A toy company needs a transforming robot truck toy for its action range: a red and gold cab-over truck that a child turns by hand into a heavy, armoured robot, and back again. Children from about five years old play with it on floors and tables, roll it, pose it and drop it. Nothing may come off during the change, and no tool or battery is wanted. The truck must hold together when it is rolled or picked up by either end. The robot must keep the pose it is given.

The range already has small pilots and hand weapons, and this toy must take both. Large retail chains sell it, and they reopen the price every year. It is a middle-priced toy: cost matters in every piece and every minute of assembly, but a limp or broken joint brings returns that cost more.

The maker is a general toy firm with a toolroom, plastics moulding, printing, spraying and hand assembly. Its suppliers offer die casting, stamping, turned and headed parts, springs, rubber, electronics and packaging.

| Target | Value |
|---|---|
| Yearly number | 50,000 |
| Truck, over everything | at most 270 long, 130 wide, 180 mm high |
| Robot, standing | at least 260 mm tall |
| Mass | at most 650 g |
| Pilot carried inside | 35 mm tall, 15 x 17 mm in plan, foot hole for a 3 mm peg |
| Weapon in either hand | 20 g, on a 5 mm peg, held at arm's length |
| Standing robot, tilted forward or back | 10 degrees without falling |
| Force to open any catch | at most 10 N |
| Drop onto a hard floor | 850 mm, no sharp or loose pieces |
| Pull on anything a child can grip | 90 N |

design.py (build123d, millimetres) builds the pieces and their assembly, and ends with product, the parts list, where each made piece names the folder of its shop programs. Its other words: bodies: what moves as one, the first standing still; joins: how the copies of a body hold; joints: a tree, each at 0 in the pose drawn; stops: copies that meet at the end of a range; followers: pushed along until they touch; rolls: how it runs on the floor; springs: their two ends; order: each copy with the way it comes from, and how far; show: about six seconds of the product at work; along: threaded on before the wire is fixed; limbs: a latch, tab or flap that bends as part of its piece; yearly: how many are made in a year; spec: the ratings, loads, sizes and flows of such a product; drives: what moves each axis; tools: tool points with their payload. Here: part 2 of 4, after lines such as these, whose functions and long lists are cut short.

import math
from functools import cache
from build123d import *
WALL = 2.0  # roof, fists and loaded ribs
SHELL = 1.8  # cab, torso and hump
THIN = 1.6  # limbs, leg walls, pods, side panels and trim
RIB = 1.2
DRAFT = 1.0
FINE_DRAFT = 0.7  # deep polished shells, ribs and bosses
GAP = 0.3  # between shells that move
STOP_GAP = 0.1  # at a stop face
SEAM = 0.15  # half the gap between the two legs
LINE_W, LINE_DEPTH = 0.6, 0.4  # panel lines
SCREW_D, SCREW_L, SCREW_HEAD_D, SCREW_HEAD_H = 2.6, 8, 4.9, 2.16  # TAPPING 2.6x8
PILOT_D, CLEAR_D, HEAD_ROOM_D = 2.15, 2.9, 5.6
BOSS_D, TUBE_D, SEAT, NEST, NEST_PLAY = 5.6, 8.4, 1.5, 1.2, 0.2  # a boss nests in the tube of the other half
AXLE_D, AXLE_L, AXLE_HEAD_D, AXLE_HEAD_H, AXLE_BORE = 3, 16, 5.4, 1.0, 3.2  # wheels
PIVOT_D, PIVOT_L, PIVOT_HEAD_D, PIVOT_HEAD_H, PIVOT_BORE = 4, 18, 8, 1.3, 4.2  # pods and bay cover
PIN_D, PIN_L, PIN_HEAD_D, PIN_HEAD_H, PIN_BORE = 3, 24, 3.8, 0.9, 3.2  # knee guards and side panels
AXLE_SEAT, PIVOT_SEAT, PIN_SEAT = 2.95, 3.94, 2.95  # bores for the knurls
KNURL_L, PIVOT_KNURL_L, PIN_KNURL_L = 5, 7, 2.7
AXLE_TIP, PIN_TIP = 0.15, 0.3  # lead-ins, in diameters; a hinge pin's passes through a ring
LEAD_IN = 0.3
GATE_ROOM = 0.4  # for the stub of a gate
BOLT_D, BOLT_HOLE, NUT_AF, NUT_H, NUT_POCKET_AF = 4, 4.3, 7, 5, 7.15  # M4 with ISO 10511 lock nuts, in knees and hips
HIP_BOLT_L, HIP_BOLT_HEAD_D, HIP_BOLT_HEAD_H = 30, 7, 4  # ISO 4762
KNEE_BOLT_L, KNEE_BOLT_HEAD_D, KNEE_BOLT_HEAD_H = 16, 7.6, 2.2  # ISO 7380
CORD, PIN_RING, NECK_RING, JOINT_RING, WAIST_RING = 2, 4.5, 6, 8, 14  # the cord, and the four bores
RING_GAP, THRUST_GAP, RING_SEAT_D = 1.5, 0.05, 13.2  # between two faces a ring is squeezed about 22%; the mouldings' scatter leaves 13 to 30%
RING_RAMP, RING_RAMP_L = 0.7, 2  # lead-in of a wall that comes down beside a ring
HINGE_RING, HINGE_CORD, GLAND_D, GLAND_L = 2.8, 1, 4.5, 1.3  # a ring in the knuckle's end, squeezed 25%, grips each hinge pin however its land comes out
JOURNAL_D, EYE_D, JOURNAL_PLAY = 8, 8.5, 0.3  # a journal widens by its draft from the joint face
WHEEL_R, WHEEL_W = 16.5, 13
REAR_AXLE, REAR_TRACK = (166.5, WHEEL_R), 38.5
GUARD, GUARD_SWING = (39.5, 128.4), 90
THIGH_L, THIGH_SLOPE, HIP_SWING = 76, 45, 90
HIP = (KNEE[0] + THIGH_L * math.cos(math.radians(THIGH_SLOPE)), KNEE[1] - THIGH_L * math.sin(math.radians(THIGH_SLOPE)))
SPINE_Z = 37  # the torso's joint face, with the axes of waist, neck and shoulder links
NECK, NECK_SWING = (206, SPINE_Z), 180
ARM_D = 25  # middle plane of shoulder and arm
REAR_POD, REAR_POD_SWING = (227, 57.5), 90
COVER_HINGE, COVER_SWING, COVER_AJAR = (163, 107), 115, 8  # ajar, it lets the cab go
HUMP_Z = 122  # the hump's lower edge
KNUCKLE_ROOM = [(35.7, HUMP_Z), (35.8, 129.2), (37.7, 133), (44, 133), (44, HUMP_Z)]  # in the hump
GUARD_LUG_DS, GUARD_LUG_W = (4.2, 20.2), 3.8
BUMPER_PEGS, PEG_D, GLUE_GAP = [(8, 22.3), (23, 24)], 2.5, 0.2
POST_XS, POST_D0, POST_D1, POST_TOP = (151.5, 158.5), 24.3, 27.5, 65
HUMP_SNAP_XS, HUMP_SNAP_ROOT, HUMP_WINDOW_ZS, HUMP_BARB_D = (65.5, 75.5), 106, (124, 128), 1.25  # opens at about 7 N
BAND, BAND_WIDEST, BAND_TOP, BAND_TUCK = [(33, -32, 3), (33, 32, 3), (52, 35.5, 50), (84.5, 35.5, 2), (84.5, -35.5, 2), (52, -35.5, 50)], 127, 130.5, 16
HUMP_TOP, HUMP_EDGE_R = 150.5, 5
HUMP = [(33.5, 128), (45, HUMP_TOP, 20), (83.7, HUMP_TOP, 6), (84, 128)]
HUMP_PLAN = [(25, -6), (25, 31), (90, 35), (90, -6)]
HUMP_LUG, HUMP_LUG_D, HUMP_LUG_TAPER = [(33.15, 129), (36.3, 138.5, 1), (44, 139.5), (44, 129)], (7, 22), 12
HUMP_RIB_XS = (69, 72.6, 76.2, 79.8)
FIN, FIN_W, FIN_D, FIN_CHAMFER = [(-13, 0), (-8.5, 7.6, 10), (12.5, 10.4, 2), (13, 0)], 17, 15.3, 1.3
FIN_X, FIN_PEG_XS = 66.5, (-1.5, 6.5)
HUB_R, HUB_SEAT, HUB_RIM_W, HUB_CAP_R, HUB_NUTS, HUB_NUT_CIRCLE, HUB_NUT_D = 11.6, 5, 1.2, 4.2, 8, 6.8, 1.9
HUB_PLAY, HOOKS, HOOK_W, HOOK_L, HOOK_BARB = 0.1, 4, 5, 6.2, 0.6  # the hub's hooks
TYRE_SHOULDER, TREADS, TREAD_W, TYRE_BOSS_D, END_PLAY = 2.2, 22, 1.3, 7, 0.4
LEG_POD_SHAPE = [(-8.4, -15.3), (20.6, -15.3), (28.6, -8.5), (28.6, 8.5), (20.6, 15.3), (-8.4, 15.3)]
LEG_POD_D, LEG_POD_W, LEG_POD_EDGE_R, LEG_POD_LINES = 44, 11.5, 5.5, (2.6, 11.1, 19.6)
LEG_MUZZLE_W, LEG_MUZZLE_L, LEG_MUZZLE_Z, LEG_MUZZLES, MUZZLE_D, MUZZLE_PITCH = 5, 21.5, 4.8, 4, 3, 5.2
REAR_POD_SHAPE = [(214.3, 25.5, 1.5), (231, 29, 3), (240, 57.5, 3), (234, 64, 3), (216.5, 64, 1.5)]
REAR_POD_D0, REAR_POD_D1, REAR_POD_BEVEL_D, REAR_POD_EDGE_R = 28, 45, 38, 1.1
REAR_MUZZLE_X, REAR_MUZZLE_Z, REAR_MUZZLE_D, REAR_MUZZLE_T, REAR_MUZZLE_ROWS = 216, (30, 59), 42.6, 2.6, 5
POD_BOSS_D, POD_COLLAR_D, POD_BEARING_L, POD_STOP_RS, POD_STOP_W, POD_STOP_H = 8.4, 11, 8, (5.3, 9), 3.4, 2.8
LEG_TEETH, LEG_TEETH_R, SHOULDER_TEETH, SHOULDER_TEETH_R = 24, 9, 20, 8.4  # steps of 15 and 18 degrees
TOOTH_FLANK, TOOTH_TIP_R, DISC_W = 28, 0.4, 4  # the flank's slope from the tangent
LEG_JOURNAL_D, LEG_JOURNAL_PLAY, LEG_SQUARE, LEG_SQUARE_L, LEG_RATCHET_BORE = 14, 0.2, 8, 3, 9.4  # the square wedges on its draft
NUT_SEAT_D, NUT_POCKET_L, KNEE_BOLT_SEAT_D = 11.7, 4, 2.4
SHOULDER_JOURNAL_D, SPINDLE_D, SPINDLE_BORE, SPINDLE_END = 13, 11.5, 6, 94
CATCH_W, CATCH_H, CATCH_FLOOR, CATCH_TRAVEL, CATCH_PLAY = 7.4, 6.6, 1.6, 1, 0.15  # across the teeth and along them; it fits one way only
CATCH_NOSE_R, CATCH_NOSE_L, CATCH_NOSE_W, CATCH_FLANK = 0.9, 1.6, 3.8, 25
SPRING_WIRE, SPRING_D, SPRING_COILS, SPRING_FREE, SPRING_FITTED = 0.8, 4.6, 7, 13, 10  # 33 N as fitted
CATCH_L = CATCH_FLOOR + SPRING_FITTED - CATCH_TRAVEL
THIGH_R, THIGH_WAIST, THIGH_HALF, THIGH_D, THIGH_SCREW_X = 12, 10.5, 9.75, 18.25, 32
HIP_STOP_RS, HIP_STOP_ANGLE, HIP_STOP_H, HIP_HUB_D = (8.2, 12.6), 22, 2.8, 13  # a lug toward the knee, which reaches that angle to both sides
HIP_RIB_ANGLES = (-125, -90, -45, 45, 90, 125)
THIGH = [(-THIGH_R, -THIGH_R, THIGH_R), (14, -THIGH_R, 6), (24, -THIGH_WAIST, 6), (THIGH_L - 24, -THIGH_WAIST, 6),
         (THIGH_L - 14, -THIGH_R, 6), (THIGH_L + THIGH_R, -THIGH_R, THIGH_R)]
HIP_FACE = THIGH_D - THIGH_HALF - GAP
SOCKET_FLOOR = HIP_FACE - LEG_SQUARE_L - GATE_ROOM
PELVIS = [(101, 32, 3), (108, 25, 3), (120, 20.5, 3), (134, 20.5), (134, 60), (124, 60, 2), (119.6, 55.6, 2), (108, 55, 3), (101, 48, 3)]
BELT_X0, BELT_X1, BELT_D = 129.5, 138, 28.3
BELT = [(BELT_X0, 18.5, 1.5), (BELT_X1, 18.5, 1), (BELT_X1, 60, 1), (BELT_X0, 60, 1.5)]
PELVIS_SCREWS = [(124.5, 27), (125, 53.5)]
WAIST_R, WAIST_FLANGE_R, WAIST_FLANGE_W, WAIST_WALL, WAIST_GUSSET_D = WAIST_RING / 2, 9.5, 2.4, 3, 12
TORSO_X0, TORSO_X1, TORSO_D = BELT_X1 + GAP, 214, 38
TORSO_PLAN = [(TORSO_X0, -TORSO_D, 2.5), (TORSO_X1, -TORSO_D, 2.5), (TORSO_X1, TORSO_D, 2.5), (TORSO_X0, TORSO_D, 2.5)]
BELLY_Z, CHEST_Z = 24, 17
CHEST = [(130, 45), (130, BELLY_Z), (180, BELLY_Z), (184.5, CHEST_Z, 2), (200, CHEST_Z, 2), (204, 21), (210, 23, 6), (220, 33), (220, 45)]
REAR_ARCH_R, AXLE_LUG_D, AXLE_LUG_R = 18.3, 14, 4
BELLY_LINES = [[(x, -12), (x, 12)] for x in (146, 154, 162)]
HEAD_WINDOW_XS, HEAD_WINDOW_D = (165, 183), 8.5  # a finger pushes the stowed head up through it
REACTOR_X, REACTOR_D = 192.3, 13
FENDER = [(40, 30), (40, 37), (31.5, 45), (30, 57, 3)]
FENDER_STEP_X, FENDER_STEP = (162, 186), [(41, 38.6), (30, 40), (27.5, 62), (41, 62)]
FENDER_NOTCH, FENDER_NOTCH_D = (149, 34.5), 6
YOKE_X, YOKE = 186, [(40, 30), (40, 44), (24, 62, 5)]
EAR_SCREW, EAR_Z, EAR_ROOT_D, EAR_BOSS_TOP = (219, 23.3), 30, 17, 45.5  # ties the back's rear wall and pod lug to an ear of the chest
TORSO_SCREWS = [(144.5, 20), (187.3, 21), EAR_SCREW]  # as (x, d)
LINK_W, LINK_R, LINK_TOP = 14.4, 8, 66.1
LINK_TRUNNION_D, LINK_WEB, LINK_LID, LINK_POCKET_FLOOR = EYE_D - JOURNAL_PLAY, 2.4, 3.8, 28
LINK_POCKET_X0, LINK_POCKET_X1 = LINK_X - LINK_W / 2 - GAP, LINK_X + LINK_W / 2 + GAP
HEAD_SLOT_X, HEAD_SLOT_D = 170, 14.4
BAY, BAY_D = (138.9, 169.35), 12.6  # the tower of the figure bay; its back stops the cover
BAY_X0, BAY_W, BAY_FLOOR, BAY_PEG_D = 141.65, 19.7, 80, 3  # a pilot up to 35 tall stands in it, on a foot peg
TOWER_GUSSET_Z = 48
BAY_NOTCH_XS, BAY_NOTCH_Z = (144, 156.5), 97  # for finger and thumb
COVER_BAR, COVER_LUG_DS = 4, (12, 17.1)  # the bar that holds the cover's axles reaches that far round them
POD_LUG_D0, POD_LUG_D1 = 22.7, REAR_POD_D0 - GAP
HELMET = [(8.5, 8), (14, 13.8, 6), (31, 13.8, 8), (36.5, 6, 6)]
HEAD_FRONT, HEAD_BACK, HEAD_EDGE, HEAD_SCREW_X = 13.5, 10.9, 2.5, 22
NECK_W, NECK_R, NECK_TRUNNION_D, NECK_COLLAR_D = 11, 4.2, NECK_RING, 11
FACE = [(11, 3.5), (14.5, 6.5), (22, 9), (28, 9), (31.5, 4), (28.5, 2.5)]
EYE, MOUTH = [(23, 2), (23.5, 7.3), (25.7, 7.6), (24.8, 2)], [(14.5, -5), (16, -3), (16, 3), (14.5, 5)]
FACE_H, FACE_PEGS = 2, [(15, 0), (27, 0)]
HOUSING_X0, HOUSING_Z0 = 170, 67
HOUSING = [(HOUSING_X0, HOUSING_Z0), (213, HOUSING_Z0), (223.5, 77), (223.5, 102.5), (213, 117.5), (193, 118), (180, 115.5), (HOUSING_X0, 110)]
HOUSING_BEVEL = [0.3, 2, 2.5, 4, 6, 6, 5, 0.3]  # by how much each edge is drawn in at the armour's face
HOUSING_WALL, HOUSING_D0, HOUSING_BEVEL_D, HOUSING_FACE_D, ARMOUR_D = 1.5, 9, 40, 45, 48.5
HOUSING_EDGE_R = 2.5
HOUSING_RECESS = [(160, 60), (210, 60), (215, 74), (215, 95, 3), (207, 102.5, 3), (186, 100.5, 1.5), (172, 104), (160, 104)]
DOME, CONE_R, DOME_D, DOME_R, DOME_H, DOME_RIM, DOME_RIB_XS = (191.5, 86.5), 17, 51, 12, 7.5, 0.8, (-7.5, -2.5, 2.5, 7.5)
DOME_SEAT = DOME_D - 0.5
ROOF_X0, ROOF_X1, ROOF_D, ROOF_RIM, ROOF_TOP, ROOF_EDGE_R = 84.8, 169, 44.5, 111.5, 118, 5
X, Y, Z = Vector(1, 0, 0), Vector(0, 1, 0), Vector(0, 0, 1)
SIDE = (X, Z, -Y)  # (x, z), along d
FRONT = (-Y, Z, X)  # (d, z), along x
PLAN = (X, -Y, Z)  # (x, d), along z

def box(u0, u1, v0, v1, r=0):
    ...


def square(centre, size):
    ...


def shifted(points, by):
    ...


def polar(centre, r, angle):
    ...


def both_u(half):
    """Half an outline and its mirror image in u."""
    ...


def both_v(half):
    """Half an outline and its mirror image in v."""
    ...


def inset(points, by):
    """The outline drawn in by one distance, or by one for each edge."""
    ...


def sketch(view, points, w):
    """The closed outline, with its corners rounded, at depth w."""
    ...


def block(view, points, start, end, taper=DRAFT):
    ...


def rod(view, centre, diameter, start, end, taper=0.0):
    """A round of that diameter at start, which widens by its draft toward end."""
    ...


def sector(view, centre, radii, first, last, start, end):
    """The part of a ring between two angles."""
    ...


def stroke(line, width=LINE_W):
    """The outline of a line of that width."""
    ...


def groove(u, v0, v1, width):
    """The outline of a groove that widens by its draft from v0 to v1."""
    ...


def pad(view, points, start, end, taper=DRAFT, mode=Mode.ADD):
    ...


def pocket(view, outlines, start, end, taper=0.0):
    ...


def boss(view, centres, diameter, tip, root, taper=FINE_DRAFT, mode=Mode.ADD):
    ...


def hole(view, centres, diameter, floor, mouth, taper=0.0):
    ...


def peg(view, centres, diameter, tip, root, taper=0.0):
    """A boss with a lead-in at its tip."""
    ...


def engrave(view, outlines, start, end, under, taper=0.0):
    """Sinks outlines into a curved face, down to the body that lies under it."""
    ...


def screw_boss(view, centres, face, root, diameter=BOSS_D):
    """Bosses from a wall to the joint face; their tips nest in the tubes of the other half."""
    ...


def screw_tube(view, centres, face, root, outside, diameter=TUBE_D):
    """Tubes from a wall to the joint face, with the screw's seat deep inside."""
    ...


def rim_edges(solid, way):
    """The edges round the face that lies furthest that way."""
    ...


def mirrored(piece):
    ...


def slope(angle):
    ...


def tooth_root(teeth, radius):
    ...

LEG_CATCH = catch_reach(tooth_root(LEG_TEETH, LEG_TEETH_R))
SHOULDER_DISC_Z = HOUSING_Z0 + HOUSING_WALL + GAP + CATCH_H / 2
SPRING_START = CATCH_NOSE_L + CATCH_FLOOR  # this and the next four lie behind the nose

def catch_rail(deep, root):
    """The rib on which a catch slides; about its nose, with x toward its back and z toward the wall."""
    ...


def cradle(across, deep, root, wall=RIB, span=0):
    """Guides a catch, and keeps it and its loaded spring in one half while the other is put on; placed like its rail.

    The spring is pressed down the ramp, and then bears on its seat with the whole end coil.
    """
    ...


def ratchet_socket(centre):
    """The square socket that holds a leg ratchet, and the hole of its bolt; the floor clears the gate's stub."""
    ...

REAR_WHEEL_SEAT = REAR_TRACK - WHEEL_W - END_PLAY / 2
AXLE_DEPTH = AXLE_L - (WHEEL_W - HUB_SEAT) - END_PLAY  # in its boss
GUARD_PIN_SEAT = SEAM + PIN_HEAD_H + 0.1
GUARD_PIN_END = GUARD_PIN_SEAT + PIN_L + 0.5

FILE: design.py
# ================================================================ knee guards
HUMP_WINDOW = box(HUMP_SNAP_XS[0] - 0.8, HUMP_SNAP_XS[1] + 0.8, *HUMP_WINDOW_ZS)


def hump_body(depth=0.0):
    with BuildPart() as hump:
        pad(SIDE, inset(HUMP, [depth, depth, depth, 0]), -5, 40, 0)
        pad(PLAN, inset(HUMP_PLAN, depth), HUMP[0][1], HUMP_TOP + 1, 3, Mode.INTERSECT)
        fillet([e for e in rim_edges(hump.part, -Y) if e.center().Z > HUMP[0][1] + 1 and e.center().X < 78], HUMP_EDGE_R - depth)
    return hump.part


def hump_half(depth):
    plan = box(20, 95, SEAM + depth, 45)
    return block(PLAN, plan, BAND_WIDEST, HUMP_TOP + 2, 0.6).fuse(block(PLAN, plan, BAND_WIDEST, HUMP_Z, -0.6 if depth else 0.6))


@cache
def hump_skin():
    with BuildPart() as skin:
        add(hump_body())
        ribs = [groove(x, BAND_TOP, HUMP_TOP + 1, 1) for x in HUMP_RIB_XS]
        engrave(SIDE, ribs, FIN_D + FIN_W / 2 + 1.5, 45, hump_body(0.6))
        pad(PLAN, BAND, BAND_WIDEST, HUMP_Z, BAND_TUCK)
        pad(PLAN, BAND, BAND_WIDEST, BAND_TOP - 1, 2)
        pad(PLAN, inset(BAND, (BAND_TOP - 1 - BAND_WIDEST) * math.tan(math.radians(2))), BAND_TOP - 1, BAND_TOP, 40)
        add(block(SIDE, HUMP_LUG, 0, 30, 0) & block(PLAN, box(25, 50, *HUMP_LUG_D), 128, 142, HUMP_LUG_TAPER))
        add(hump_half(0), mode=Mode.INTERSECT)
    return skin.part


@cache
def make_hump_left():
    with BuildPart() as room:
        add(hump_body(SHELL))
        pad(PLAN, box(20, 95, -45, 45), HUMP_Z, HUMP[0][1] + 0.3, 0)
        pad(PLAN, inset(BAND, 3), HUMP_Z, HUMP_TOP, DRAFT, Mode.INTERSECT)
        add(hump_half(WALL), mode=Mode.INTERSECT)
        # the two lugs of the hinge; they reach down to the rim, and brace the lip that is its stop
        lug = [(30, HUMP_Z), (GUARD[0] - 1, HUMP_Z), (GUARD[0] + 4, 124.5), (GUARD[0] + 5, 155), (30, 155)]
        inner, outer = GUARD_LUG_DS
        pad(SIDE, KNUCKLE_ROOM, inner - 0.5, outer + 1, 0)
        for faces in ((-1, inner), (outer + 0.05, outer + GUARD_LUG_W - 0.2)):
            add(block(SIDE, lug, 0, 30, 0) & block(PLAN, box(25, 50, *faces), HUMP_Z, 155, -0.5), mode=Mode.SUBTRACT)
    with BuildPart() as hump:
        add(hump_skin())
        add(room.part, mode=Mode.SUBTRACT)
        hole(SIDE, [GUARD], PIN_SEAT, 0, GUARD_PIN_END)
        hole(SIDE, [GUARD], PIN_HEAD_D + GAP, GUARD_PIN_SEAT, 0)
        pocket(SIDE, [HUMP_WINDOW], 0, SEAM + WALL + GAP)  # for the leg's snap
        hole(PLAN, [(FIN_X + x, FIN_D) for x in FIN_PEG_XS], PEG_D + GLUE_GAP, HUMP_TOP - WALL - 1, HUMP_TOP + 1)
    return hump.part


def make_hump_right():
    return mirrored(make_hump_left())


def fin_body(depth=0.0):
    return block(SIDE, inset(FIN, [depth, depth, depth, 0]), -FIN_W, FIN_W, 0) & block(PLAN, box(-20, 20, depth - FIN_W / 2, FIN_W / 2 - depth), 0, 15, 2)


def make_fin():
    with BuildPart() as fin:
        add(fin_body())
        chamfer([e for way in (Y, -Y) for e in rim_edges(fin.part, way) if e.center().Z > 1], FIN_CHAMFER)
        engrave(PLAN, [box(-15, 10.5, -LINE_W / 2, LINE_W / 2)], 0, 12, fin_body(LINE_DEPTH), -DRAFT)
        add(fin_body(THIN), mode=Mode.SUBTRACT)
        peg(PLAN, [(x, 0) for x in FIN_PEG_XS], PEG_D - 0.1, -WALL - 0.5, 7.9, FINE_DRAFT)
        boss(PLAN, [(FIN_PEG_XS[1], 0)], PEG_D + 0.2, 7.5, 9)
    return fin.part


# ================================================================ wheels, pods, pins and screws
def hook_spokes(width, start, end, taper):
    """A radial bar of that width through each of the hub's hooks."""
    bar = block(PLAN, box(HUB_R - 2, WHEEL_R, -width / 2, width / 2), start, end, taper)
    return [bar.rotate(Axis.Z, (k + 0.5) * 360 / HOOKS) for k in range(HOOKS)]


def make_tyre():
    """Outer face up; the back is cored."""
    with BuildPart() as tyre:
        seat, web = WHEEL_W - HUB_SEAT, WHEEL_W - HUB_SEAT - THIN
        r_top, r_seat, ledge = WHEEL_R - 0.2, HUB_R + HUB_PLAY, seat - HOOK_L + 2 * HUB_PLAY
        section = [(AXLE_BORE / 2 + 0.08, 0), (TYRE_BOSS_D / 2, 0), (TYRE_BOSS_D / 2 + 0.1, web), (r_seat, web),
                   (r_seat + 0.06, ledge), (r_seat + RIB, ledge), (r_seat + RIB + 0.12, WHEEL_W - 2.4), (r_top - THIN, WHEEL_W - 2.4),
                   (WHEEL_R - THIN, 0), (WHEEL_R, 0), (r_top, WHEEL_W, TYRE_SHOULDER), (r_seat + 0.5, WHEEL_W),
                   (r_seat + 0.06, WHEEL_W - 0.4), (r_seat, seat), (AXLE_BORE / 2, seat)]
        revolve(sketch(SIDE, section, 0), Axis.Z)
        with PolarLocations(0, TREADS):
            add(block(PLAN, box(WHEEL_R - 1.8, WHEEL_R + 1, -TREAD_W / 2, TREAD_W / 2), WHEEL_W - 1.2, WHEEL_W + 1, 0), mode=Mode.SUBTRACT)
        # windows for the hub's hooks
        add([bar & rod(PLAN, (0, 0), 2 * r_seat, web, seat) for bar in hook_spokes(HOOK_W + GAP, web, seat, 0)], mode=Mode.SUBTRACT)
    return tyre.part


def make_hub():
    """Hooks into the tyre, over the axle's head."""
    with BuildPart() as hooks:
        tip = -HOOK_L - THIN
        section = [(HUB_R - 1.4, 0), (HUB_R - 0.1, 0), (HUB_R, -HOOK_L), (HUB_R + HOOK_BARB, -HOOK_L), (HUB_R + HOOK_BARB, -HOOK_L - 0.4),
                   (HUB_R - 0.1, tip), (HUB_R - 1, tip)]
        revolve(sketch(SIDE, section, 0), Axis.Z)
        add(hook_spokes(HOOK_W, 0, tip, 3), mode=Mode.INTERSECT)
    with BuildPart() as hub:
        top = HUB_SEAT
        section = [(0, top - 0.6), (HUB_CAP_R - 1.8, top - 0.6), (HUB_CAP_R - 1.6, top - 1), (HUB_CAP_R - 0.3, top - 1), (HUB_CAP_R, top - 1.7),
                   (HUB_R - 2.9, top - 1.4), (HUB_R - 2.6, top - 2), (HUB_R - HUB_RIM_W - 0.3, top - 2),
                   (HUB_R - HUB_RIM_W, top), (HUB_R - 0.16, top, 0.4), (HUB_R - 0.1, 0), (HUB_R - THIN, 0), (HUB_R - THIN - 0.1, 1.7), (0, 1.9)]
        revolve(sketch(SIDE, section, 0), Axis.Z)
        boss(PLAN, [polar((0, 0), HUB_NUT_CIRCLE, k * 360 / HUB_NUTS) for k in range(HUB_NUTS)], HUB_NUT_D, top - 0.9, top - 2, 5)
        add(hooks.part)
    return hub.part


def headed_pin(d, length, head_d, head_h, lead=AXLE_TIP):
    """The shank points down from the head's seat."""
    with BuildPart() as pin:  # its knurl, at an axle's tip and under a hinge pin's head, is drawn plain
        tip = lead * d
        revolve(sketch(SIDE, [(0, head_h), (head_d / 2, head_h, 0.3), (head_d / 2, 0), (d / 2, 0),
                              (d / 2, tip - length), (d / 2 - tip / 2, -length), (0, -length)], 0), Axis.Z)
    return pin.part


def make_stub_axle():
    return headed_pin(AXLE_D, AXLE_L, AXLE_HEAD_D, AXLE_HEAD_H)


def make_pivot_axle():
    return headed_pin(PIVOT_D, PIVOT_L, PIVOT_HEAD_D, PIVOT_HEAD_H)


def make_hinge_pin():
    return headed_pin(PIN_D, PIN_L, PIN_HEAD_D, PIN_HEAD_H, PIN_TIP)


def make_screw():
    with BuildPart() as screw:
        r, head = SCREW_D / 2, SCREW_HEAD_D / 2
        revolve(sketch(SIDE, [(0, SCREW_HEAD_H), (1.65, SCREW_HEAD_H), (head, 1.25), (head, 0), (r, 0),
                              (r, 0.8 * SCREW_D - SCREW_L), (0.25, -SCREW_L), (0, -SCREW_L)], 0), Axis.Z)
        pocket(PLAN, [box(-1.3, 1.3, -0.3, 0.3), box(-0.3, 0.3, -1.3, 1.3)], SCREW_HEAD_H, 1)  # cross recess
    return screw.part


def hexagon(flats):
    return [polar((0, 0), flats / math.sqrt(3), k * 60) for k in range(6)]


def bolt(head, length, key, key_depth):
    """The head's section starts on the axis, and ends at its seat."""
    with BuildPart() as screw:
        r = BOLT_D / 2
        revolve(sketch(SIDE, [*head, (r, 0), (r, 0.5 - length), (r - 0.45, -length), (0, -length)], 0), Axis.Z)
        pocket(PLAN, [hexagon(key)], head[0][1], head[0][1] - key_depth)
    return screw.part


def make_hip_bolt():
    r, h = HIP_BOLT_HEAD_D / 2, HIP_BOLT_HEAD_H
    return bolt([(0, h), (r - 0.35, h), (r, h - 0.4), (r, 0)], HIP_BOLT_L, 3, 2.2)


def make_knee_bolt():
    r, h = KNEE_BOLT_HEAD_D / 2, KNEE_BOLT_HEAD_H
    return bolt([(0, h), (1.55, h), (r - 0.35, 0.9), (r, 0.35), (r, 0)], KNEE_BOLT_L, 2.5, 1.3)


def make_lock_nut():
    with BuildPart() as nut:
        pad(PLAN, hexagon(NUT_AF), 0, 3.2, 0)
        boss(PLAN, [(0, 0)], 5.6, NUT_H, 3.2, 15)
        hole(PLAN, [(0, 0)], BOLT_D, 0, NUT_H)
    return nut.part


def pivot_seat(view, centre, face, way, end=0.0):
    """The blind hole for a pivot axle that comes through its ring and POD_BEARING_L of eye; its floor sets the ring's squeeze."""
    tip = face + way * (PIVOT_L - RING_GAP - POD_BEARING_L)
    hole(view, [centre], PIVOT_SEAT, tip, face)
    hole(view, [centre], PIVOT_SEAT, face + way * LEAD_IN, face, 45)
    if end:
        hole(view, [centre], 2.4, end, tip, 1)


def o_ring(bore, cord=CORD):
    """Drawn as it is before it is squeezed."""
    with BuildPart() as ring:
        Torus((bore + cord) / 2, cord / 2)
    return ring.part


def make_hinge_ring():
    return o_ring(HINGE_RING, HINGE_CORD)


def make_pin_ring():
    return o_ring(PIN_RING)


def make_neck_ring():
    return o_ring(NECK_RING)


def make_joint_ring():
    return o_ring(JOINT_RING)


def make_waist_ring():
    return o_ring(WAIST_RING)


def leg_pod_body(depth=0.0):
    with BuildPart() as pod:
        pad(PLAN, inset(LEG_POD_SHAPE, depth), 0, LEG_POD_W - depth)
        fillet([e for e in rim_edges(pod.part, Z) if e.center().X > LEG_POD_SHAPE[0][0] + 3], LEG_POD_EDGE_R - depth)
    return pod.part


@cache
def leg_pod_skin():
    with BuildPart() as skin:
        add(leg_pod_body())
        engrave(PLAN, [stroke([(x, -20), (x, 20)]) for x in LEG_POD_LINES], 0, LEG_POD_W + 1, leg_pod_body(LINE_DEPTH), -DRAFT)
    return skin.part


LEG_MUZZLE = box(-LEG_MUZZLE_L / 2, LEG_MUZZLE_L / 2, LEG_MUZZLE_Z - LEG_MUZZLE_W / 2, LEG_MUZZLE_Z + LEG_MUZZLE_W / 2, 2)
LEG_MUZZLE_X = LEG_POD_SHAPE[0][0] + THIN + 0.2  # the flat behind the pod's front wall


def make_leg_pod():
    """About its pivot, open side down; the same piece serves both legs."""
    with BuildPart() as pod:
        add(leg_pod_skin())
        add(leg_pod_body(THIN), mode=Mode.SUBTRACT)
        pocket(FRONT, [LEG_MUZZLE], LEG_POD_SHAPE[0][0] - 1, LEG_MUZZLE_X + 0.5)
        boss(PLAN, [(0, 0)], POD_BOSS_D, 0, LEG_POD_W - 1)
        for rib in (box(2, 22.6, -RIB / 2, RIB / 2), box(-RIB / 2, RIB / 2, -14.2, 14.2)):
            add(block(PLAN, rib, 2, LEG_POD_W - 1, -0.5) & leg_pod_body(THIN / 2))
        pivot_seat(PLAN, (0, 0), -THRUST_GAP, 1, LEG_POD_W - THIN)
    return pod.part


def make_leg_muzzles():
    with BuildPart() as plate:
        face = LEG_POD_SHAPE[0][0] + 0.8
        pad(FRONT, inset(LEG_MUZZLE, -0.9), LEG_MUZZLE_X + RIB, LEG_MUZZLE_X, 0)
        pad(FRONT, inset(LEG_MUZZLE, GLUE_GAP / 2), LEG_MUZZLE_X, face, 0)
        hole(FRONT, [((k - (LEG_MUZZLES - 1) / 2) * MUZZLE_PITCH, LEG_MUZZLE_Z) for k in range(LEG_MUZZLES)], MUZZLE_D, LEG_MUZZLE_X, face)
    return plate.part


def rear_pod_body(depth=0.0):
    with BuildPart() as pod:
        pad(SIDE, inset(REAR_POD_SHAPE, depth), REAR_POD_D0, REAR_POD_D1 - depth)
        bevel = [(REAR_POD_BEVEL_D - depth * 0.3, 64 - depth), (REAR_POD_D1 + 2 - depth * 0.3, 58.2 - depth), (50, 70), (REAR_POD_BEVEL_D - 1, 70)]
        pocket(FRONT, [bevel], 210, 245)
        if not depth:
            outer = [f for f in pod.faces() if f.normal_at().Y < -0.3]
            fillet([e for face in outer for e in face.edges()], REAR_POD_EDGE_R)
    return pod.part


POD_LEAN = math.degrees(math.atan2(REAR_POD_SHAPE[4][0] - REAR_POD_SHAPE[0][0], REAR_POD_SHAPE[4][1] - REAR_POD_SHAPE[0][1]))
REAR_POD_FACE = POD_LUG_D1 + THRUST_GAP
REAR_POD_SEAT = POD_LUG_D1 - POD_BEARING_L  # of its friction ring


def muzzle_recess(behind, z0, z1):
    """From ahead of the rear pod to that far behind its muzzle plate, which leans like the pod's face."""
    x, z = REAR_MUZZLE_X + REAR_MUZZLE_T + behind, sum(REAR_MUZZLE_Z) / 2
    return [(210, z0), *((x + (height - z) * slope(POD_LEAN), height) for height in (z0, z1)), (210, z1)]


@cache
def make_rear_pod_left():
    with BuildPart() as room:
        add(rear_pod_body(THIN))
        hole(SIDE, [REAR_POD], POD_BOSS_D, REAR_POD_D0, REAR_POD_D1, FINE_DRAFT)
        ribs = [box(2, 15, -POD_STOP_W / 2, POD_STOP_W / 2), box(-2.6, 2.6, 2, 8)]
        pocket(SIDE, [shifted(rib, REAR_POD) for rib in ribs], REAR_POD_D0, REAR_POD_D1, -0.5)
        # the muzzle plate is glued to the wall behind it
        pocket(SIDE, [muzzle_recess(THIN - 0.1, 20, REAR_MUZZLE_Z[1] + RIB)], REAR_POD_D0, REAR_POD_D1, -0.5)
    with BuildPart() as pod:
        add(rear_pod_body())
        add(room.part, mode=Mode.SUBTRACT)
        pocket(SIDE, [muzzle_recess(0.15, *REAR_MUZZLE_Z)], REAR_POD_D0, REAR_MUZZLE_D, 0.5)
        pad(SIDE, shifted(box(*POD_STOP_RS, -POD_STOP_W / 2, POD_STOP_W / 2), REAR_POD), REAR_POD_D0, REAR_POD_D0 - POD_STOP_H)  # its stop
        boss(SIDE, [REAR_POD], POD_BOSS_D - 0.4, REAR_POD_FACE, REAR_POD_D0, 10)  # thrust face
        pivot_seat(SIDE, REAR_POD, POD_LUG_D1, 1, REAR_POD_D1 - 2 * THIN)
    return pod.part


def make_rear_pod_right():
    return mirrored(make_rear_pod_left())


REAR_MUZZLE_HALF = ((REAR_MUZZLE_D - REAR_POD_D0) / 2, (REAR_MUZZLE_Z[1] - REAR_MUZZLE_Z[0]) / 2)


def make_rear_muzzles():
    """About the middle of its face, which looks to -x."""
    with BuildPart() as plate:
        w, h = REAR_MUZZLE_HALF[0] - GLUE_GAP / 2, REAR_MUZZLE_HALF[1] - GAP
        pad(FRONT, box(-w, w, -h, h), REAR_MUZZLE_T, 0, 0)
        spots = [(side * 3.2, (k - (REAR_MUZZLE_ROWS - 1) / 2) * MUZZLE_PITCH) for side in (-1, 1) for k in range(REAR_MUZZLE_ROWS)]
        hole(FRONT, spots, MUZZLE_D + 0.6, 1.4, 0)
    return plate.part


# ================================================================ ratchets
def toothed_disc(teeth, radius, start):
    root = tooth_root(teeth, radius)
    star = [(*polar((0, 0), radius, k * 180 / teeth), TOOTH_TIP_R) if k % 2 else polar((0, 0), root, k * 180 / teeth) for k in range(2 * teeth)]
    pad(PLAN, star, start, start + DISC_W, 0)


def make_leg_ratchet():
    """Journal and toothed wheel of a knee or hip, about the thigh's middle plane; it is bolted on the next link, with its square in a socket."""
    with BuildPart() as wheel:
        foot, seat = HIP_FACE - THIGH_D, NUT_SEAT_D - THIGH_D
        toothed_disc(LEG_TEETH, LEG_TEETH_R, -DISC_W / 2)
        peg(PLAN, [(0, 0)], LEG_JOURNAL_D - LEG_JOURNAL_PLAY, foot, -DISC_W / 2, 0.5)
        peg(PLAN, [(0, 0)], LEG_JOURNAL_D - LEG_JOURNAL_PLAY, THIGH_HALF, DISC_W / 2, 0.5)
        pad(PLAN, square((0, 0), LEG_SQUARE), foot, foot - LEG_SQUARE_L)
        chamfer(rim_edges(wheel.part, -Z), LEAD_IN)
        hole(PLAN, [(0, 0)], LEG_RATCHET_BORE - 0.2, seat + NUT_POCKET_L, THIGH_HALF, 0.5)
        pocket(PLAN, [hexagon(NUT_POCKET_AF)], seat, seat + NUT_POCKET_L, -0.5)
        hole(PLAN, [(0, 0)], BOLT_HOLE, seat, foot - LEG_SQUARE_L, 0.5)
    return wheel.part


def make_catch():
    """About the middle of its nose, which points up and lies along y; the spring sits in its back."""
    with BuildPart() as catch:
        back, end = -CATCH_NOSE_L - CATCH_L, CATCH_NOSE_W / 2
        pad(PLAN, box(-CATCH_W / 2, CATCH_W / 2, -CATCH_H / 2, CATCH_H / 2), back, -CATCH_NOSE_L, 0.5)
        apex = CATCH_NOSE_R / math.sin(math.radians(CATCH_FLANK))
        foot = (apex + CATCH_NOSE_L) * slope(CATCH_FLANK)
        nose = block(SIDE, [(-foot, -CATCH_NOSE_L), (foot, -CATCH_NOSE_L), (0, apex, CATCH_NOSE_R)], -end, end, 0)
        # its ends are bevelled, so that a wheel that comes along its axis pushes it back
        add(nose & block(FRONT, both_u([(end, -CATCH_NOSE_L), (end - 0.05, 0.4), (end - 0.7, 1.1)]), -3, 3, 0))
        hole(PLAN, [(0, 0)], SPRING_D + 0.15, -SPRING_START, back, 0.5)
    return catch.part


def make_ratchet_spring():
    with BuildPart() as spring:
        boss(PLAN, [(0, 0)], SPRING_D, 0, SPRING_FITTED, 0)
        hole(PLAN, [(0, 0)], SPRING_D - 2 * SPRING_WIRE, 0, SPRING_FITTED)
    return spring.part


# ================================================================ thighs and pelvis
THIGH_ENDS = [(0, 0), (THIGH_L, 0)]
THIGH_SCREWS = [(THIGH_SCREW_X, 0), (THIGH_L - THIGH_SCREW_X, 0)]
THIGH_CATCHES = [Pos(LEG_CATCH, 0, 0), Pos(THIGH_L - LEG_CATCH, 0, 0) * Rot(0, 0, 180)]
THIGH_ROOT = THIGH_HALF - THIN + 0.3
HIP_SLOT = (180 - THIGH_SLOPE - HIP_STOP_ANGLE - 1, 180 - THIGH_SLOPE + HIP_SWING + HIP_STOP_ANGLE + 1)  # the thigh's stop lug runs between these angles
WAIST_FLANGE_X = TORSO_X0 + WAIST_WALL + RING_GAP


def thigh_body(depth=0.0):
    with BuildPart() as thigh:
        pad(PLAN, inset(both_v(THIGH), depth), 0, THIGH_HALF - depth, 1.5)
        chamfer(rim_edges(thigh.part, Z), 1.8 - depth * 0.6)
    return thigh.part


@cache
def thigh_skin():
    with BuildPart() as skin:
        add(thigh_body())
        pocket(PLAN, [stroke([(x, -12), (x, 12)]) for x in (17, 21, THIGH_L - 21, THIGH_L - 17)], THIGH_HALF, THIGH_HALF - LINE_DEPTH)
    return skin.part


@cache
def thigh_half():
    """From the knee along x, joint face down; both legs have the same two halves."""
    with BuildPart() as half:
        add(thigh_skin())
        add(thigh_body(THIN), mode=Mode.SUBTRACT)
        boss(PLAN, THIGH_ENDS, LEG_JOURNAL_D + 3, DISC_W / 2 + 0.15, THIGH_ROOT)
        hole(PLAN, THIGH_ENDS, LEG_JOURNAL_D, THIGH_HALF, 0, 0.5)
    return half.part


def make_thigh_outer():
    with BuildPart() as half:
        add(thigh_half())
        add([place * cradle(CATCH_W, CATCH_H, THIGH_ROOT, span=THIGH_R - 1) for place in THIGH_CATCHES])
        screw_boss(PLAN, THIGH_SCREWS, 0, THIGH_ROOT)
    return half.part


def make_thigh_inner():
    with BuildPart() as half:
        add(thigh_half())
        add([place * catch_rail(CATCH_H, THIGH_ROOT) for place in THIGH_CATCHES])
        screw_tube(PLAN, THIGH_SCREWS, 0, THIGH_ROOT, THIGH_HALF + 1)
        for angle in HIP_RIB_ANGLES:  # they tie the hip's eye to the walls beside its stop
            rib = stroke([polar(THIGH_ENDS[1], r, angle) for r in (LEG_JOURNAL_D / 2 + 1, 2 * THIGH_R)], RIB)
            add(block(PLAN, rib, DISC_W / 2 + 0.5, THIGH_ROOT, -0.5) & thigh_body(THIN / 2))
        add(sector(PLAN, THIGH_ENDS[1], HIP_STOP_RS, 180 - HIP_STOP_ANGLE, 180 + HIP_STOP_ANGLE, THIGH_HALF - 0.5, THIGH_HALF + HIP_STOP_H))
    return half.part


def pelvis_body(depth=0.0):
    with BuildPart() as pelvis:
        pad(SIDE, inset(PELVIS, depth), 0, HIP_FACE - depth)
        pad(SIDE, inset(BELT, depth), 0, BELT_D - depth)
    return pelvis.part


@cache
def pelvis_skin():
    with BuildPart() as skin:
        add(pelvis_body())
        # the waist's thrust collar, journal and flange
        for r, x0, x1 in ((WAIST_FLANGE_R, BELT_X1 - 1, TORSO_X0 - THRUST_GAP), (WAIST_R, BELT_X1 - 1, WAIST_FLANGE_X + 1),
                          (WAIST_FLANGE_R, WAIST_FLANGE_X, WAIST_FLANGE_X + WAIST_FLANGE_W)):
            add(rod(FRONT, (0, SPINE_Z), 2 * r, x0 - 1, x1 + 1) & block(SIDE, box(x0, x1, 10, 70), 0, 20, FINE_DRAFT))
        add(sector(SIDE, HIP, (HIP_STOP_RS[0] - GAP, HIP_STOP_RS[1] + GAP), *HIP_SLOT, HIP_FACE, HIP_FACE - HIP_STOP_H), mode=Mode.SUBTRACT)
    return skin.part

@cache
def pelvis_half():
    with BuildPart() as room:
        add(pelvis_body(THIN))
        # a thick plate and two ribs carry the waist's journal
        pocket(SIDE, [box(BELT_X1 - WAIST_WALL, BELT_X1, 10, 70)], 0, BELT_D, -DRAFT)
        pocket(SIDE, [box(BELT_X0 + 0.5, BELT_X1, z - RIB / 2, z + RIB / 2) for z in (SPINE_Z - WAIST_R + 1, SPINE_Z + WAIST_R - 1)], 0, BELT_D, -0.6)
        # the hip's hub reaches the joint face, so that its bolt clamps solid plastic; a pad backs the stop's slot
        hole(SIDE, [HIP], HIP_HUB_D, 0, HIP_FACE, DRAFT)
        hole(SIDE, [HIP], LEG_JOURNAL_D + 1.5, SOCKET_FLOOR, HIP_FACE, 5)
        add(sector(SIDE, HIP, (HIP_HUB_D / 2 - 1, THIGH_R + 6), HIP_SLOT[0] - 14, HIP_SLOT[1] + 14, HIP_FACE, HIP_FACE - HIP_STOP_H - THIN), mode=Mode.SUBTRACT)
    with BuildPart() as half:
        add(pelvis_skin())
        add(room.part, mode=Mode.SUBTRACT)
        hole(FRONT, [(0, SPINE_Z)], 2 * (WAIST_R - WAIST_WALL), BELT_X1 - WAIST_WALL - 1, BELT_X1 + 10)
        ratchet_socket(HIP)
    return half.part


def make_pelvis_left():
    with BuildPart() as half:
        add(pelvis_half())
        screw_boss(SIDE, PELVIS_SCREWS, 0, HIP_FACE - THIN + 0.3)
    return half.part


def make_pelvis_right():
    with BuildPart() as half:
        add(pelvis_half())
        screw_tube(SIDE, PELVIS_SCREWS, 0, HIP_FACE - THIN + 0.3, HIP_FACE + 1, TUBE_D - 0.4)
    return mirrored(half.part)


# ================================================================ torso
LINK_WALL_D = ARM_D - LINK_R - STOP_GAP  # stops the shoulder link at both ends
COVER_COLLAR_D, COVER_PIVOT_SEAT = 6.6, COVER_LUG_DS[1] - 0.1 + RING_GAP  # the seat of an axle's head


def sides(points):
    """An outline (x, d) on both sides of the middle plane."""
    return [points, [(u, -v, *r) for u, v, *r in points]]


def pairs(centres):
    return [centre for side in sides(centres) for centre in side]


def ring_ramp(view, centre, bore, face, way):
    """Bevels the joint face and the half bore of a wall that squeezes a ring; the ring lies that way from its face."""
    reach = bore / 2 + CORD + GAP
    wedge = [(face - way * RING_RAMP, centre[1]), *((face + way * RING_RAMP / 4, centre[1] + s * RING_RAMP_L * 1.25) for s in (-1, 1))]
    pocket(SIDE if view == FRONT else FRONT, [wedge], centre[0] - reach, centre[0] + reach)
    hole(view, [centre], bore - 0.2, face - way * 0.55, face + way * 0.1, 45)


def torso_bearings():
    """Half bores in the joint face, for waist, neck and shoulder links, with the lead-ins of their rings."""
    hole(FRONT, [(0, SPINE_Z)], 2 * WAIST_R + JOURNAL_PLAY, TORSO_X0 - 1, WAIST_FLANGE_X)
    hole(FRONT, [(s * ARM_D, SPINE_Z) for s in (-1, 1)], EYE_D, LINK_POCKET_X0 - 2.6, TORSO_X1 + 1)
    hole(SIDE, [NECK], NECK_TRUNNION_D + JOURNAL_PLAY, -LINK_WALL_D - 0.5, LINK_WALL_D + 0.5)
    ring_ramp(FRONT, (0, SPINE_Z), 2 * WAIST_R + JOURNAL_PLAY, TORSO_X0 + WAIST_WALL, 1)
    for s in (-1, 1):
        ring_ramp(SIDE, NECK, NECK_TRUNNION_D + JOURNAL_PLAY, s * HEAD_SLOT_D, -s)
        for face, way in ((LINK_POCKET_X0, 1), (LINK_POCKET_X1, -1)):
            ring_ramp(FRONT, (s * ARM_D, SPINE_Z), EYE_D, face, way)


def waist_wall(root):
    """Leaves a thick wall round the waist in a half's room, with gussets and with ties to the screws."""
    x, d = TORSO_SCREWS[0]
    ribs = [box(TORSO_X0, end, across - RIB / 2, across + RIB / 2) for end, across in ((x + 4, WAIST_GUSSET_D), (x, d))]
    pocket(PLAN, [box(TORSO_X0, TORSO_X0 + WAIST_WALL, -d, d), *(side for rib in ribs for side in sides(rib))], SPINE_Z, root, -0.5)


def chest_body(depth=0.0):
    with BuildPart() as chest:
        pad(SIDE, inset(CHEST, depth), -45, 45, 0)
        pad(PLAN, inset(TORSO_PLAN, depth), SPINE_Z, 10, DRAFT, Mode.INTERSECT)
        for s in (-1, 1):
            well = block(PLAN, box(130, 200, *sorted((s * (REAR_WHEEL_SEAT - 0.5 - depth), s * 50))), 40, 0, -0.5)
            add(rod(SIDE, REAR_AXLE, 2 * (REAR_ARCH_R + depth), s * 15, s * 45) & well, mode=Mode.SUBTRACT)
    return chest.part


@cache
def chest_skin():
    with BuildPart() as skin:
        add(chest_body())
        x, z = REAR_AXLE
        for s in (-1, 1):
            lug = [(x - AXLE_LUG_R - 2, SPINE_Z - 1), (x - AXLE_LUG_R, z - AXLE_LUG_R, 3.5),
                   (x + AXLE_LUG_R, z - AXLE_LUG_R, 3.5), (x + AXLE_LUG_R + 2, SPINE_Z - 1)]
            add(block(SIDE, lug, s * 10, s * 30, 0) & block(PLAN, box(150, 180, *sorted((s * AXLE_LUG_D, s * (REAR_WHEEL_SEAT + 0.1)))), SPINE_Z - 1, 10, 0.5))
        pocket(PLAN, [stroke(line, 1) for line in BELLY_LINES], BELLY_Z, BELLY_Z + 0.5)
        pocket(PLAN, [box(*HEAD_WINDOW_XS, -HEAD_WINDOW_D, HEAD_WINDOW_D, 3)], BELLY_Z + WALL + 0.5, CHEST_Z - 1, -3)
        hole(PLAN, [(REACTOR_X, 0)], REACTOR_D + 2 * GATE_ROOM, CHEST_Z + 0.7, CHEST_Z - 1)
        # an ear under each pod lug of the back
        (x, d), r = EAR_SCREW, TUBE_D / 2
        for ear in sides([(TORSO_X1 - 1, EAR_ROOT_D), (x + r, d - r, r), (x + r, d + r, r), (TORSO_X1 - 1, d + r)]):
            pad(PLAN, ear, SPINE_Z, EAR_Z)
    return skin.part


def make_chest():
    """The underside of the rear chassis, with the rear axles."""
    screws = pairs(TORSO_SCREWS)
    with BuildPart() as room:
        add(chest_body(SHELL))
        for s in (-1, 1):
            pad(PLAN, box(REAR_AXLE[0] - 2.4, REAR_AXLE[0] + 2.4, *sorted((s * (AXLE_LUG_D + WALL), s * (REAR_WHEEL_SEAT - 3)))), BELLY_Z + WALL + 1, WHEEL_R + 3.5)
            # bearing walls of link and neck
            pad(PLAN, box(LINK_POCKET_X0 - WALL, LINK_POCKET_X0, *sorted((s * HEAD_SLOT_D, s * 40))), SPINE_Z, 10, -0.5, Mode.SUBTRACT)
            pad(PLAN, box(LINK_POCKET_X0 - 1, 220, *sorted((s * HEAD_SLOT_D, s * (LINK_WALL_D - 0.1)))), SPINE_Z, 10, -0.5, Mode.SUBTRACT)
            pad(PLAN, box(LINK_POCKET_X1, 220, *sorted((s * (HEAD_SLOT_D + 1), s * 40))), SPINE_Z, 10, -0.5, Mode.SUBTRACT)
        hole(PLAN, screws, TUBE_D, SPINE_Z, 10, FINE_DRAFT)
        rim = box(CHEST[2][0], HEAD_WINDOW_XS[1] + THIN, -HEAD_WINDOW_D - THIN, HEAD_WINDOW_D + THIN, 2)  # where the window meets the slope
        pocket(PLAN, [rim], BELLY_Z + 1.5, 10, -DRAFT)
        waist_wall(10)
    with BuildPart() as chest:
        add(chest_skin())
        add(room.part, mode=Mode.SUBTRACT)
        hole(PLAN, screws, BOSS_D + NEST_PLAY, SPINE_Z - NEST, SPINE_Z + 1)
        hole(PLAN, screws, CLEAR_D, SPINE_Z, 10)
        hole(PLAN, screws, HEAD_ROOM_D, SPINE_Z - NEST - SEAT, 10, FINE_DRAFT)
        pocket(PLAN, sides(box(LINK_POCKET_X0, LINK_POCKET_X1, TORSO_D - 4, TORSO_D + 2)), SPINE_Z, LINK_POCKET_FLOOR, 0.5)
        pocket(PLAN, [box(TORSO_X1 - 4, TORSO_X1 + 1, -NECK_W / 2 - GAP, NECK_W / 2 + GAP)], SPINE_Z, SPINE_Z - NECK_R - STOP_GAP, DRAFT)
        torso_bearings()
        for s in (-1, 1):
            hole(SIDE, [REAR_AXLE], AXLE_SEAT, s * (REAR_WHEEL_SEAT - AXLE_DEPTH), s * TORSO_D)
        hole(PLAN, [(REACTOR_X, 0)], PEG_D + GLUE_GAP, CHEST_Z, CHEST_Z + WALL + 1)
    return chest.part


def make_reactor():
    """The disc on the robot's chest, face up."""
    with BuildPart() as disc:
        boss(PLAN, [(0, 0)], REACTOR_D, 0, 1.6, 0)
        pocket(PLAN, [[polar((0, 0), 5, a) for a in (60, 180, 300)]], 1.6, 1.6 - LINE_DEPTH)
        peg(PLAN, [(0, 0)], PEG_D, -WALL, 0)
    return disc.part


def back_body(depth=0.0):
    with BuildPart() as back:
        pad(FRONT, inset(both_u(FENDER), depth), 130, YOKE_X + 3, 0)
        for s in (-1, 1):
            step = [(s * u, v) for u, v, _ in inset(FENDER_STEP, -depth)]
            add(block(FRONT, step, 150, 195, 0) & block(PLAN, box(FENDER_STEP_X[0] - depth, FENDER_STEP_X[1] + 5, -50, 50), 65, 30, 2), mode=Mode.SUBTRACT)
        add(block(FRONT, inset(both_u(YOKE), depth), 180, 220, 0) & block(PLAN, box(YOKE_X + depth, 225, -50, 50), 30, 65, 2))
        pad(PLAN, inset(TORSO_PLAN, depth), SPINE_Z, 70, DRAFT, Mode.INTERSECT)
        pad(PLAN, inset([(BAY[0], -BAY_D, 4), (BAY[1], -BAY_D, 1.6), (BAY[1], BAY_D, 1.6), (BAY[0], BAY_D, 4)], min(depth, THIN)), 50, ROOF_TOP - WALL - STOP_GAP + depth)
        pocket(PLAN, sides(box(LINK_POCKET_X0 - depth, LINK_POCKET_X1 + depth, LINK_WALL_D - depth, 50)), SPINE_Z, 65, -0.5)
    return back.part


@cache
def back_skin():
    with BuildPart() as skin:
        add(back_body())
        hole(PLAN, pairs([FENDER_NOTCH]), FENDER_NOTCH_D, 41.5, 60, 3)
        # the figure bay with its peg and notches, room for its cover to swing, and the posts of the side panels
        x, z = COVER_HINGE[0] - COVER_BAR, COVER_HINGE[1] + COVER_BAR
        pocket(PLAN, [box(BAY_X0, x, -BAY_W / 2, BAY_W / 2, 2)], ROOF_TOP - WALL, BAY_FLOOR, 0.5)
        peg(PLAN, [((BAY_X0 + x) / 2, 0)], BAY_PEG_D, BAY_FLOOR + BAY_PEG_D, BAY_FLOOR, DRAFT)
        notch = [(BAY_NOTCH_XS[0], ROOF_TOP), (BAY_NOTCH_XS[0] + 0.6, BAY_NOTCH_Z, 5), (BAY_NOTCH_XS[1] - 0.6, BAY_NOTCH_Z, 5), (BAY_NOTCH_XS[1], ROOF_TOP)]
        pocket(SIDE, [notch, box(sum(BAY_NOTCH_XS) / 2, BAY[1], z, ROOF_TOP)], -BAY_D, BAY_D)
        for post in sides(box(*POST_XS, POST_D0, POST_D1, 0.5)):
            pad(PLAN, post, POST_TOP - 1, FENDER[3][1] - 1, -0.5)
            pad(PLAN, post, POST_TOP - 1, POST_TOP, 20)
        # the lugs of the rear pods, each with a pad that lengthens its eye
        x, z = REAR_POD
        reach, clear = POD_STOP_RS[1], POD_STOP_W / 2 + STOP_GAP
        pod_lug = [(TORSO_X1 - 2, SPINE_Z), (x + reach + 0.5, SPINE_Z), (x + reach, z - clear), (x + 5, z - clear), (x + 4.9, z + 5, 4.8),
                   (x - clear, z + 5), (x - clear - 0.1, z + reach), (x - 6, z + reach), (TORSO_X1 - 2, z)]
        eye = shifted(both_u([(4.9, SPINE_Z - z), (4.6, 4.6, 4.5)]), REAR_POD)
        for s in (-1, 1):
            add(block(SIDE, pod_lug, s * 20, s * 30, 0) & block(PLAN, box(200, 245, *sorted((s * (POD_LUG_D0 - 0.2), s * (POD_LUG_D1 + 0.18)))), SPINE_Z, 70, 0.5))
            add(block(SIDE, eye, s * 15, s * 30, 0) & block(PLAN, box(200, 245, *sorted((s * (REAR_POD_SEAT - 0.18), s * (POD_LUG_D0 + 1)))), SPINE_Z, 70, 0.5))
        # the boss of the ear's screw, in the corner between lug and pad
        (front, d), r = EAR_SCREW, BOSS_D / 2
        for outline in sides([(front - r, d + r), (front - r, d - r, r), (x - r, d - r), (x - r, d + r)]):
            pad(PLAN, outline, SPINE_Z, EAR_BOSS_TOP, FINE_DRAFT)
    return skin.part


def make_back():
    """The top of the rear chassis, with the figure bay."""
    screws = pairs(TORSO_SCREWS)
    with BuildPart() as room:
        add(back_body(SHELL))
        hole(PLAN, screws, BOSS_D, SPINE_Z, 65, FINE_DRAFT)
        hole(PLAN, pairs([FENDER_NOTCH]), FENDER_NOTCH_D + 3, 40, 60, -0.5)
        waist_wall(BAY_FLOOR)
        # side walls of the head's slot, which brace the links' stops, gussets from them to the tower, the bay's floor and back,
        # and the bar for the cover's axles
        pocket(PLAN, sides(box(HEAD_SLOT_X + 1, 220, HEAD_SLOT_D - 1, HEAD_SLOT_D + WALL)), SPINE_Z, 65, -0.5)
        pocket(PLAN, sides(stroke([(BAY[1] - 12, BAY_D - 0.5), (HEAD_SLOT_X + 2, HEAD_SLOT_D + 1)], THIN)), TOWER_GUSSET_Z, 65, -0.5)
        pocket(PLAN, [box(BAY[0], COVER_HINGE[0] - COVER_BAR + RIB, -BAY_D, BAY_D)], BAY_FLOOR - THIN, 120, -0.5)
        pocket(PLAN, [box(COVER_HINGE[0] - COVER_BAR, BAY[1], -BAY_D, BAY_D)], COVER_HINGE[1] - COVER_BAR, 120, -DRAFT)
    with BuildPart() as back:
        add(back_skin())
        add(room.part, mode=Mode.SUBTRACT)
        pocket(PLAN, [box(HEAD_SLOT_X, TORSO_X1 + 1, -HEAD_SLOT_D, HEAD_SLOT_D)], SPINE_Z, 65, 0.5)
        peg(PLAN, screws, BOSS_D, SPINE_Z - NEST, SPINE_Z)
        hole(PLAN, pairs(TORSO_SCREWS[:-1]), PILOT_D, SPINE_Z - NEST, 55, -0.6)
        hole(PLAN, pairs([EAR_SCREW]), PILOT_D, SPINE_Z - NEST, EAR_BOSS_TOP - THIN, -0.6)
        torso_bearings()
        hole(SIDE, [REAR_POD], PIVOT_BORE, -REAR_POD_D0, REAR_POD_D0)
        for s in (-1, 1):  # the collars carry the push of the cover's rings, and the holes' floors set their squeeze
            boss(SIDE, [COVER_HINGE], COVER_COLLAR_D, s * COVER_LUG_DS[0], s * (BAY_D - 2), 0)
            hole(SIDE, [COVER_HINGE], PIVOT_SEAT, s * (COVER_PIVOT_SEAT - PIVOT_L), s * BAY_D)
            hole(SIDE, [COVER_HINGE], PIVOT_D + 0.05, s * (COVER_PIVOT_SEAT - PIVOT_L + PIVOT_KNURL_L + 1), s * BAY_D, DRAFT)
        x, near, far = REAR_POD[0], POD_LUG_D0 + 1.4, POD_LUG_D1 - 1.4
        ahead, behind = (EAR_SCREW[0] + s * BOSS_D / 2 for s in (-1, 1))
        core = [(behind, near), (x - 3.3, near), (x - 3.3, REAR_POD_SEAT + 1.4), (x + 3.3, REAR_POD_SEAT + 1.4), (x + 3.3, near), (x + 7, near),
                (x + 7, far), (behind, far)]
        # cores the lugs on both sides of the screw's boss
        pocket(PLAN, [*sides(box(TORSO_X1 - 1, ahead, near, far)), *sides(core)], SPINE_Z, REAR_POD[1] - 4.5, 0.5)
    return back.part


LINK = [(-LINK_R, -LINK_R, LINK_R), (LINK_R, -LINK_R, 0.6), (LINK_R, LINK_TOP - SPINE_Z, 1), (-LINK_R, LINK_TOP - SPINE_Z, 1)]
LINK_RIM_X, LINK_RING_X = 2 * THRUST_GAP - LINK_W / 2 - GAP, LINK_W / 2 + GAP - RING_GAP


def link_room():
    return block(FRONT, inset(LINK, [WALL, WALL, LINK_LID, WALL]), LINK_RIM_X, LINK_W / 2 - LINK_WEB, FINE_DRAFT)


def make_shoulder_link():
    """About its hinge along x, the outer side to -y; turned half round, it serves the other shoulder.

    It is a cup: the friction ring lies in its floor, and presses its rim against the torso.
    On it stand the journal, toothed wheel and hollow spindle round which the housing swings.
    """
    with BuildPart() as link:
        top, end = LINK_TOP - SPINE_Z, LINK_W / 2 + 2.5
        for x in (LINK_RIM_X, LINK_W / 2):
            pad(FRONT, LINK, 0, x, FINE_DRAFT)
        add(link_room(), mode=Mode.SUBTRACT)
        hole(FRONT, [(0, 0)], RING_SEAT_D, LINK_RING_X, LINK_W / 2, 3)
        for s in (-1, 1):
            peg(FRONT, [(0, 0)], LINK_TRUNNION_D - 0.05, s * end, LINK_RING_X - 0.5, FINE_DRAFT)
        for s in (-1, 1):
            hole(FRONT, [(0, 0)], LINK_TRUNNION_D - 3.2, s * 1, s * end, FINE_DRAFT)
        disc, tip = SHOULDER_DISC_Z - DISC_W / 2 - SPINE_Z, SPINDLE_END - SPINE_Z
        boss(PLAN, [(0, 0)], SHOULDER_JOURNAL_D, top - 0.5, disc, 0)
        boss(PLAN, [(0, 0)], SHOULDER_JOURNAL_D, top + 0.5, top - 0.15, 45)
        toothed_disc(SHOULDER_TEETH, SHOULDER_TEETH_R, disc)
        peg(PLAN, [(0, 0)], SPINDLE_D - 0.35, tip, disc + DISC_W, 0.5)
        hole(PLAN, [(0, 0)], SPINDLE_BORE, top - LINK_LID + WALL, tip, 2)
    return link.part


# ================================================================ head
def helmet_body(height, depth=0.0):
    with BuildPart() as helmet:
        pad(PLAN, inset(both_v(HELMET), depth), 0, height - depth, 2)
        chamfer(rim_edges(helmet.part, Z), HEAD_EDGE - depth * 0.6)
    return helmet.part


@cache
def head_skin(height):
    """About the neck's axis, the crown toward +x, joint face down."""
    with BuildPart() as skin:
        add(helmet_body(height))
        upper = block(PLAN, box(-10, 20, -20, 20), 0, 20, 0)
        neck = block(SIDE, [(-NECK_R, -NECK_R, NECK_R), (12, -NECK_R), (12, NECK_R), (-NECK_R, NECK_R, NECK_R)], -10, 10, 0)
        add(neck & block(PLAN, box(-10, 20, -NECK_W / 2, NECK_W / 2), 0, 10, 2))
        add(rod(SIDE, (0, 0), NECK_TRUNNION_D, GAP - LINK_WALL_D, LINK_WALL_D - GAP) & upper)
        for collar in sides(box(-10, 10, HEAD_SLOT_D - RING_GAP - WALL, HEAD_SLOT_D - RING_GAP)):  # each presses a ring against the torso
            add(rod(SIDE, (0, 0), NECK_COLLAR_D, -HEAD_SLOT_D, HEAD_SLOT_D) & block(PLAN, collar, 0, 10))
    return skin.part


def head_half(height):
    with BuildPart() as half:
        add(head_skin(height))
        add(helmet_body(height, THIN), mode=Mode.SUBTRACT)
        pocket(PLAN, [box(-2.2, 11, THIN - NECK_W / 2, NECK_W / 2 - THIN)], 0, 2.2)
    return half.part


def make_head_front():
    with BuildPart() as half:
        add(head_half(HEAD_FRONT))
        screw_boss(PLAN, [(HEAD_SCREW_X, 0)], 0, HEAD_FRONT - THIN + 0.3)
        hole(PLAN, FACE_PEGS, PEG_D + GLUE_GAP, HEAD_FRONT - THIN - 0.1, HEAD_FRONT)
    return half.part


def make_head_back():
    with BuildPart() as half:
        add(head_half(HEAD_BACK))
        screw_tube(PLAN, [(HEAD_SCREW_X, 0)], 0, HEAD_BACK - THIN + 0.3, HEAD_BACK + 1)
    return half.part


def make_face_plate():
    with BuildPart() as face:
        pad(PLAN, both_v(FACE), 0, FACE_H, 2)
        pocket(PLAN, sides(EYE), FACE_H, -1)
        pocket(PLAN, [stroke(MOUTH, 0.8)], FACE_H, FACE_H - 0.6)
        peg(PLAN, FACE_PEGS, PEG_D, -THIN, 0)
    return face.part


# ================================================================ shoulders
def housing_outer_body(depth=0.0):
    with BuildPart() as housing:
        profile = inset(HOUSING, depth)
        pad(SIDE, profile, ARM_D, HOUSING_BEVEL_D - depth / 3, FINE_DRAFT)
        profile = inset(profile, (HOUSING_BEVEL_D - depth / 3 - ARM_D) * math.tan(math.radians(FINE_DRAFT)))
        loft([sketch(SIDE, profile, HOUSING_BEVEL_D - depth / 3), sketch(SIDE, inset(profile, [b * (1 - depth / 14) for b in HOUSING_BEVEL]),
                                                                         ARMOUR_D - depth)], ruled=True)
        if not depth:
            fillet([e for e in housing.edges() if e.center().Y < -ARM_D - 1 and e.center().X > HOUSING_X0 + 3], HOUSING_EDGE_R)
        pocket(SIDE, [inset(HOUSING_RECESS, -depth)], ARMOUR_D + 1, HOUSING_FACE_D - depth, 8)
        cone = math.degrees(math.atan2(CONE_R - DOME_R - 1, DOME_D - HOUSING_FACE_D))
        boss(SIDE, [DOME], 2 * (DOME_R + 1 - depth / 3), DOME_SEAT - depth if depth else DOME_D, HOUSING_FACE_D - depth, cone)
    return housing.part
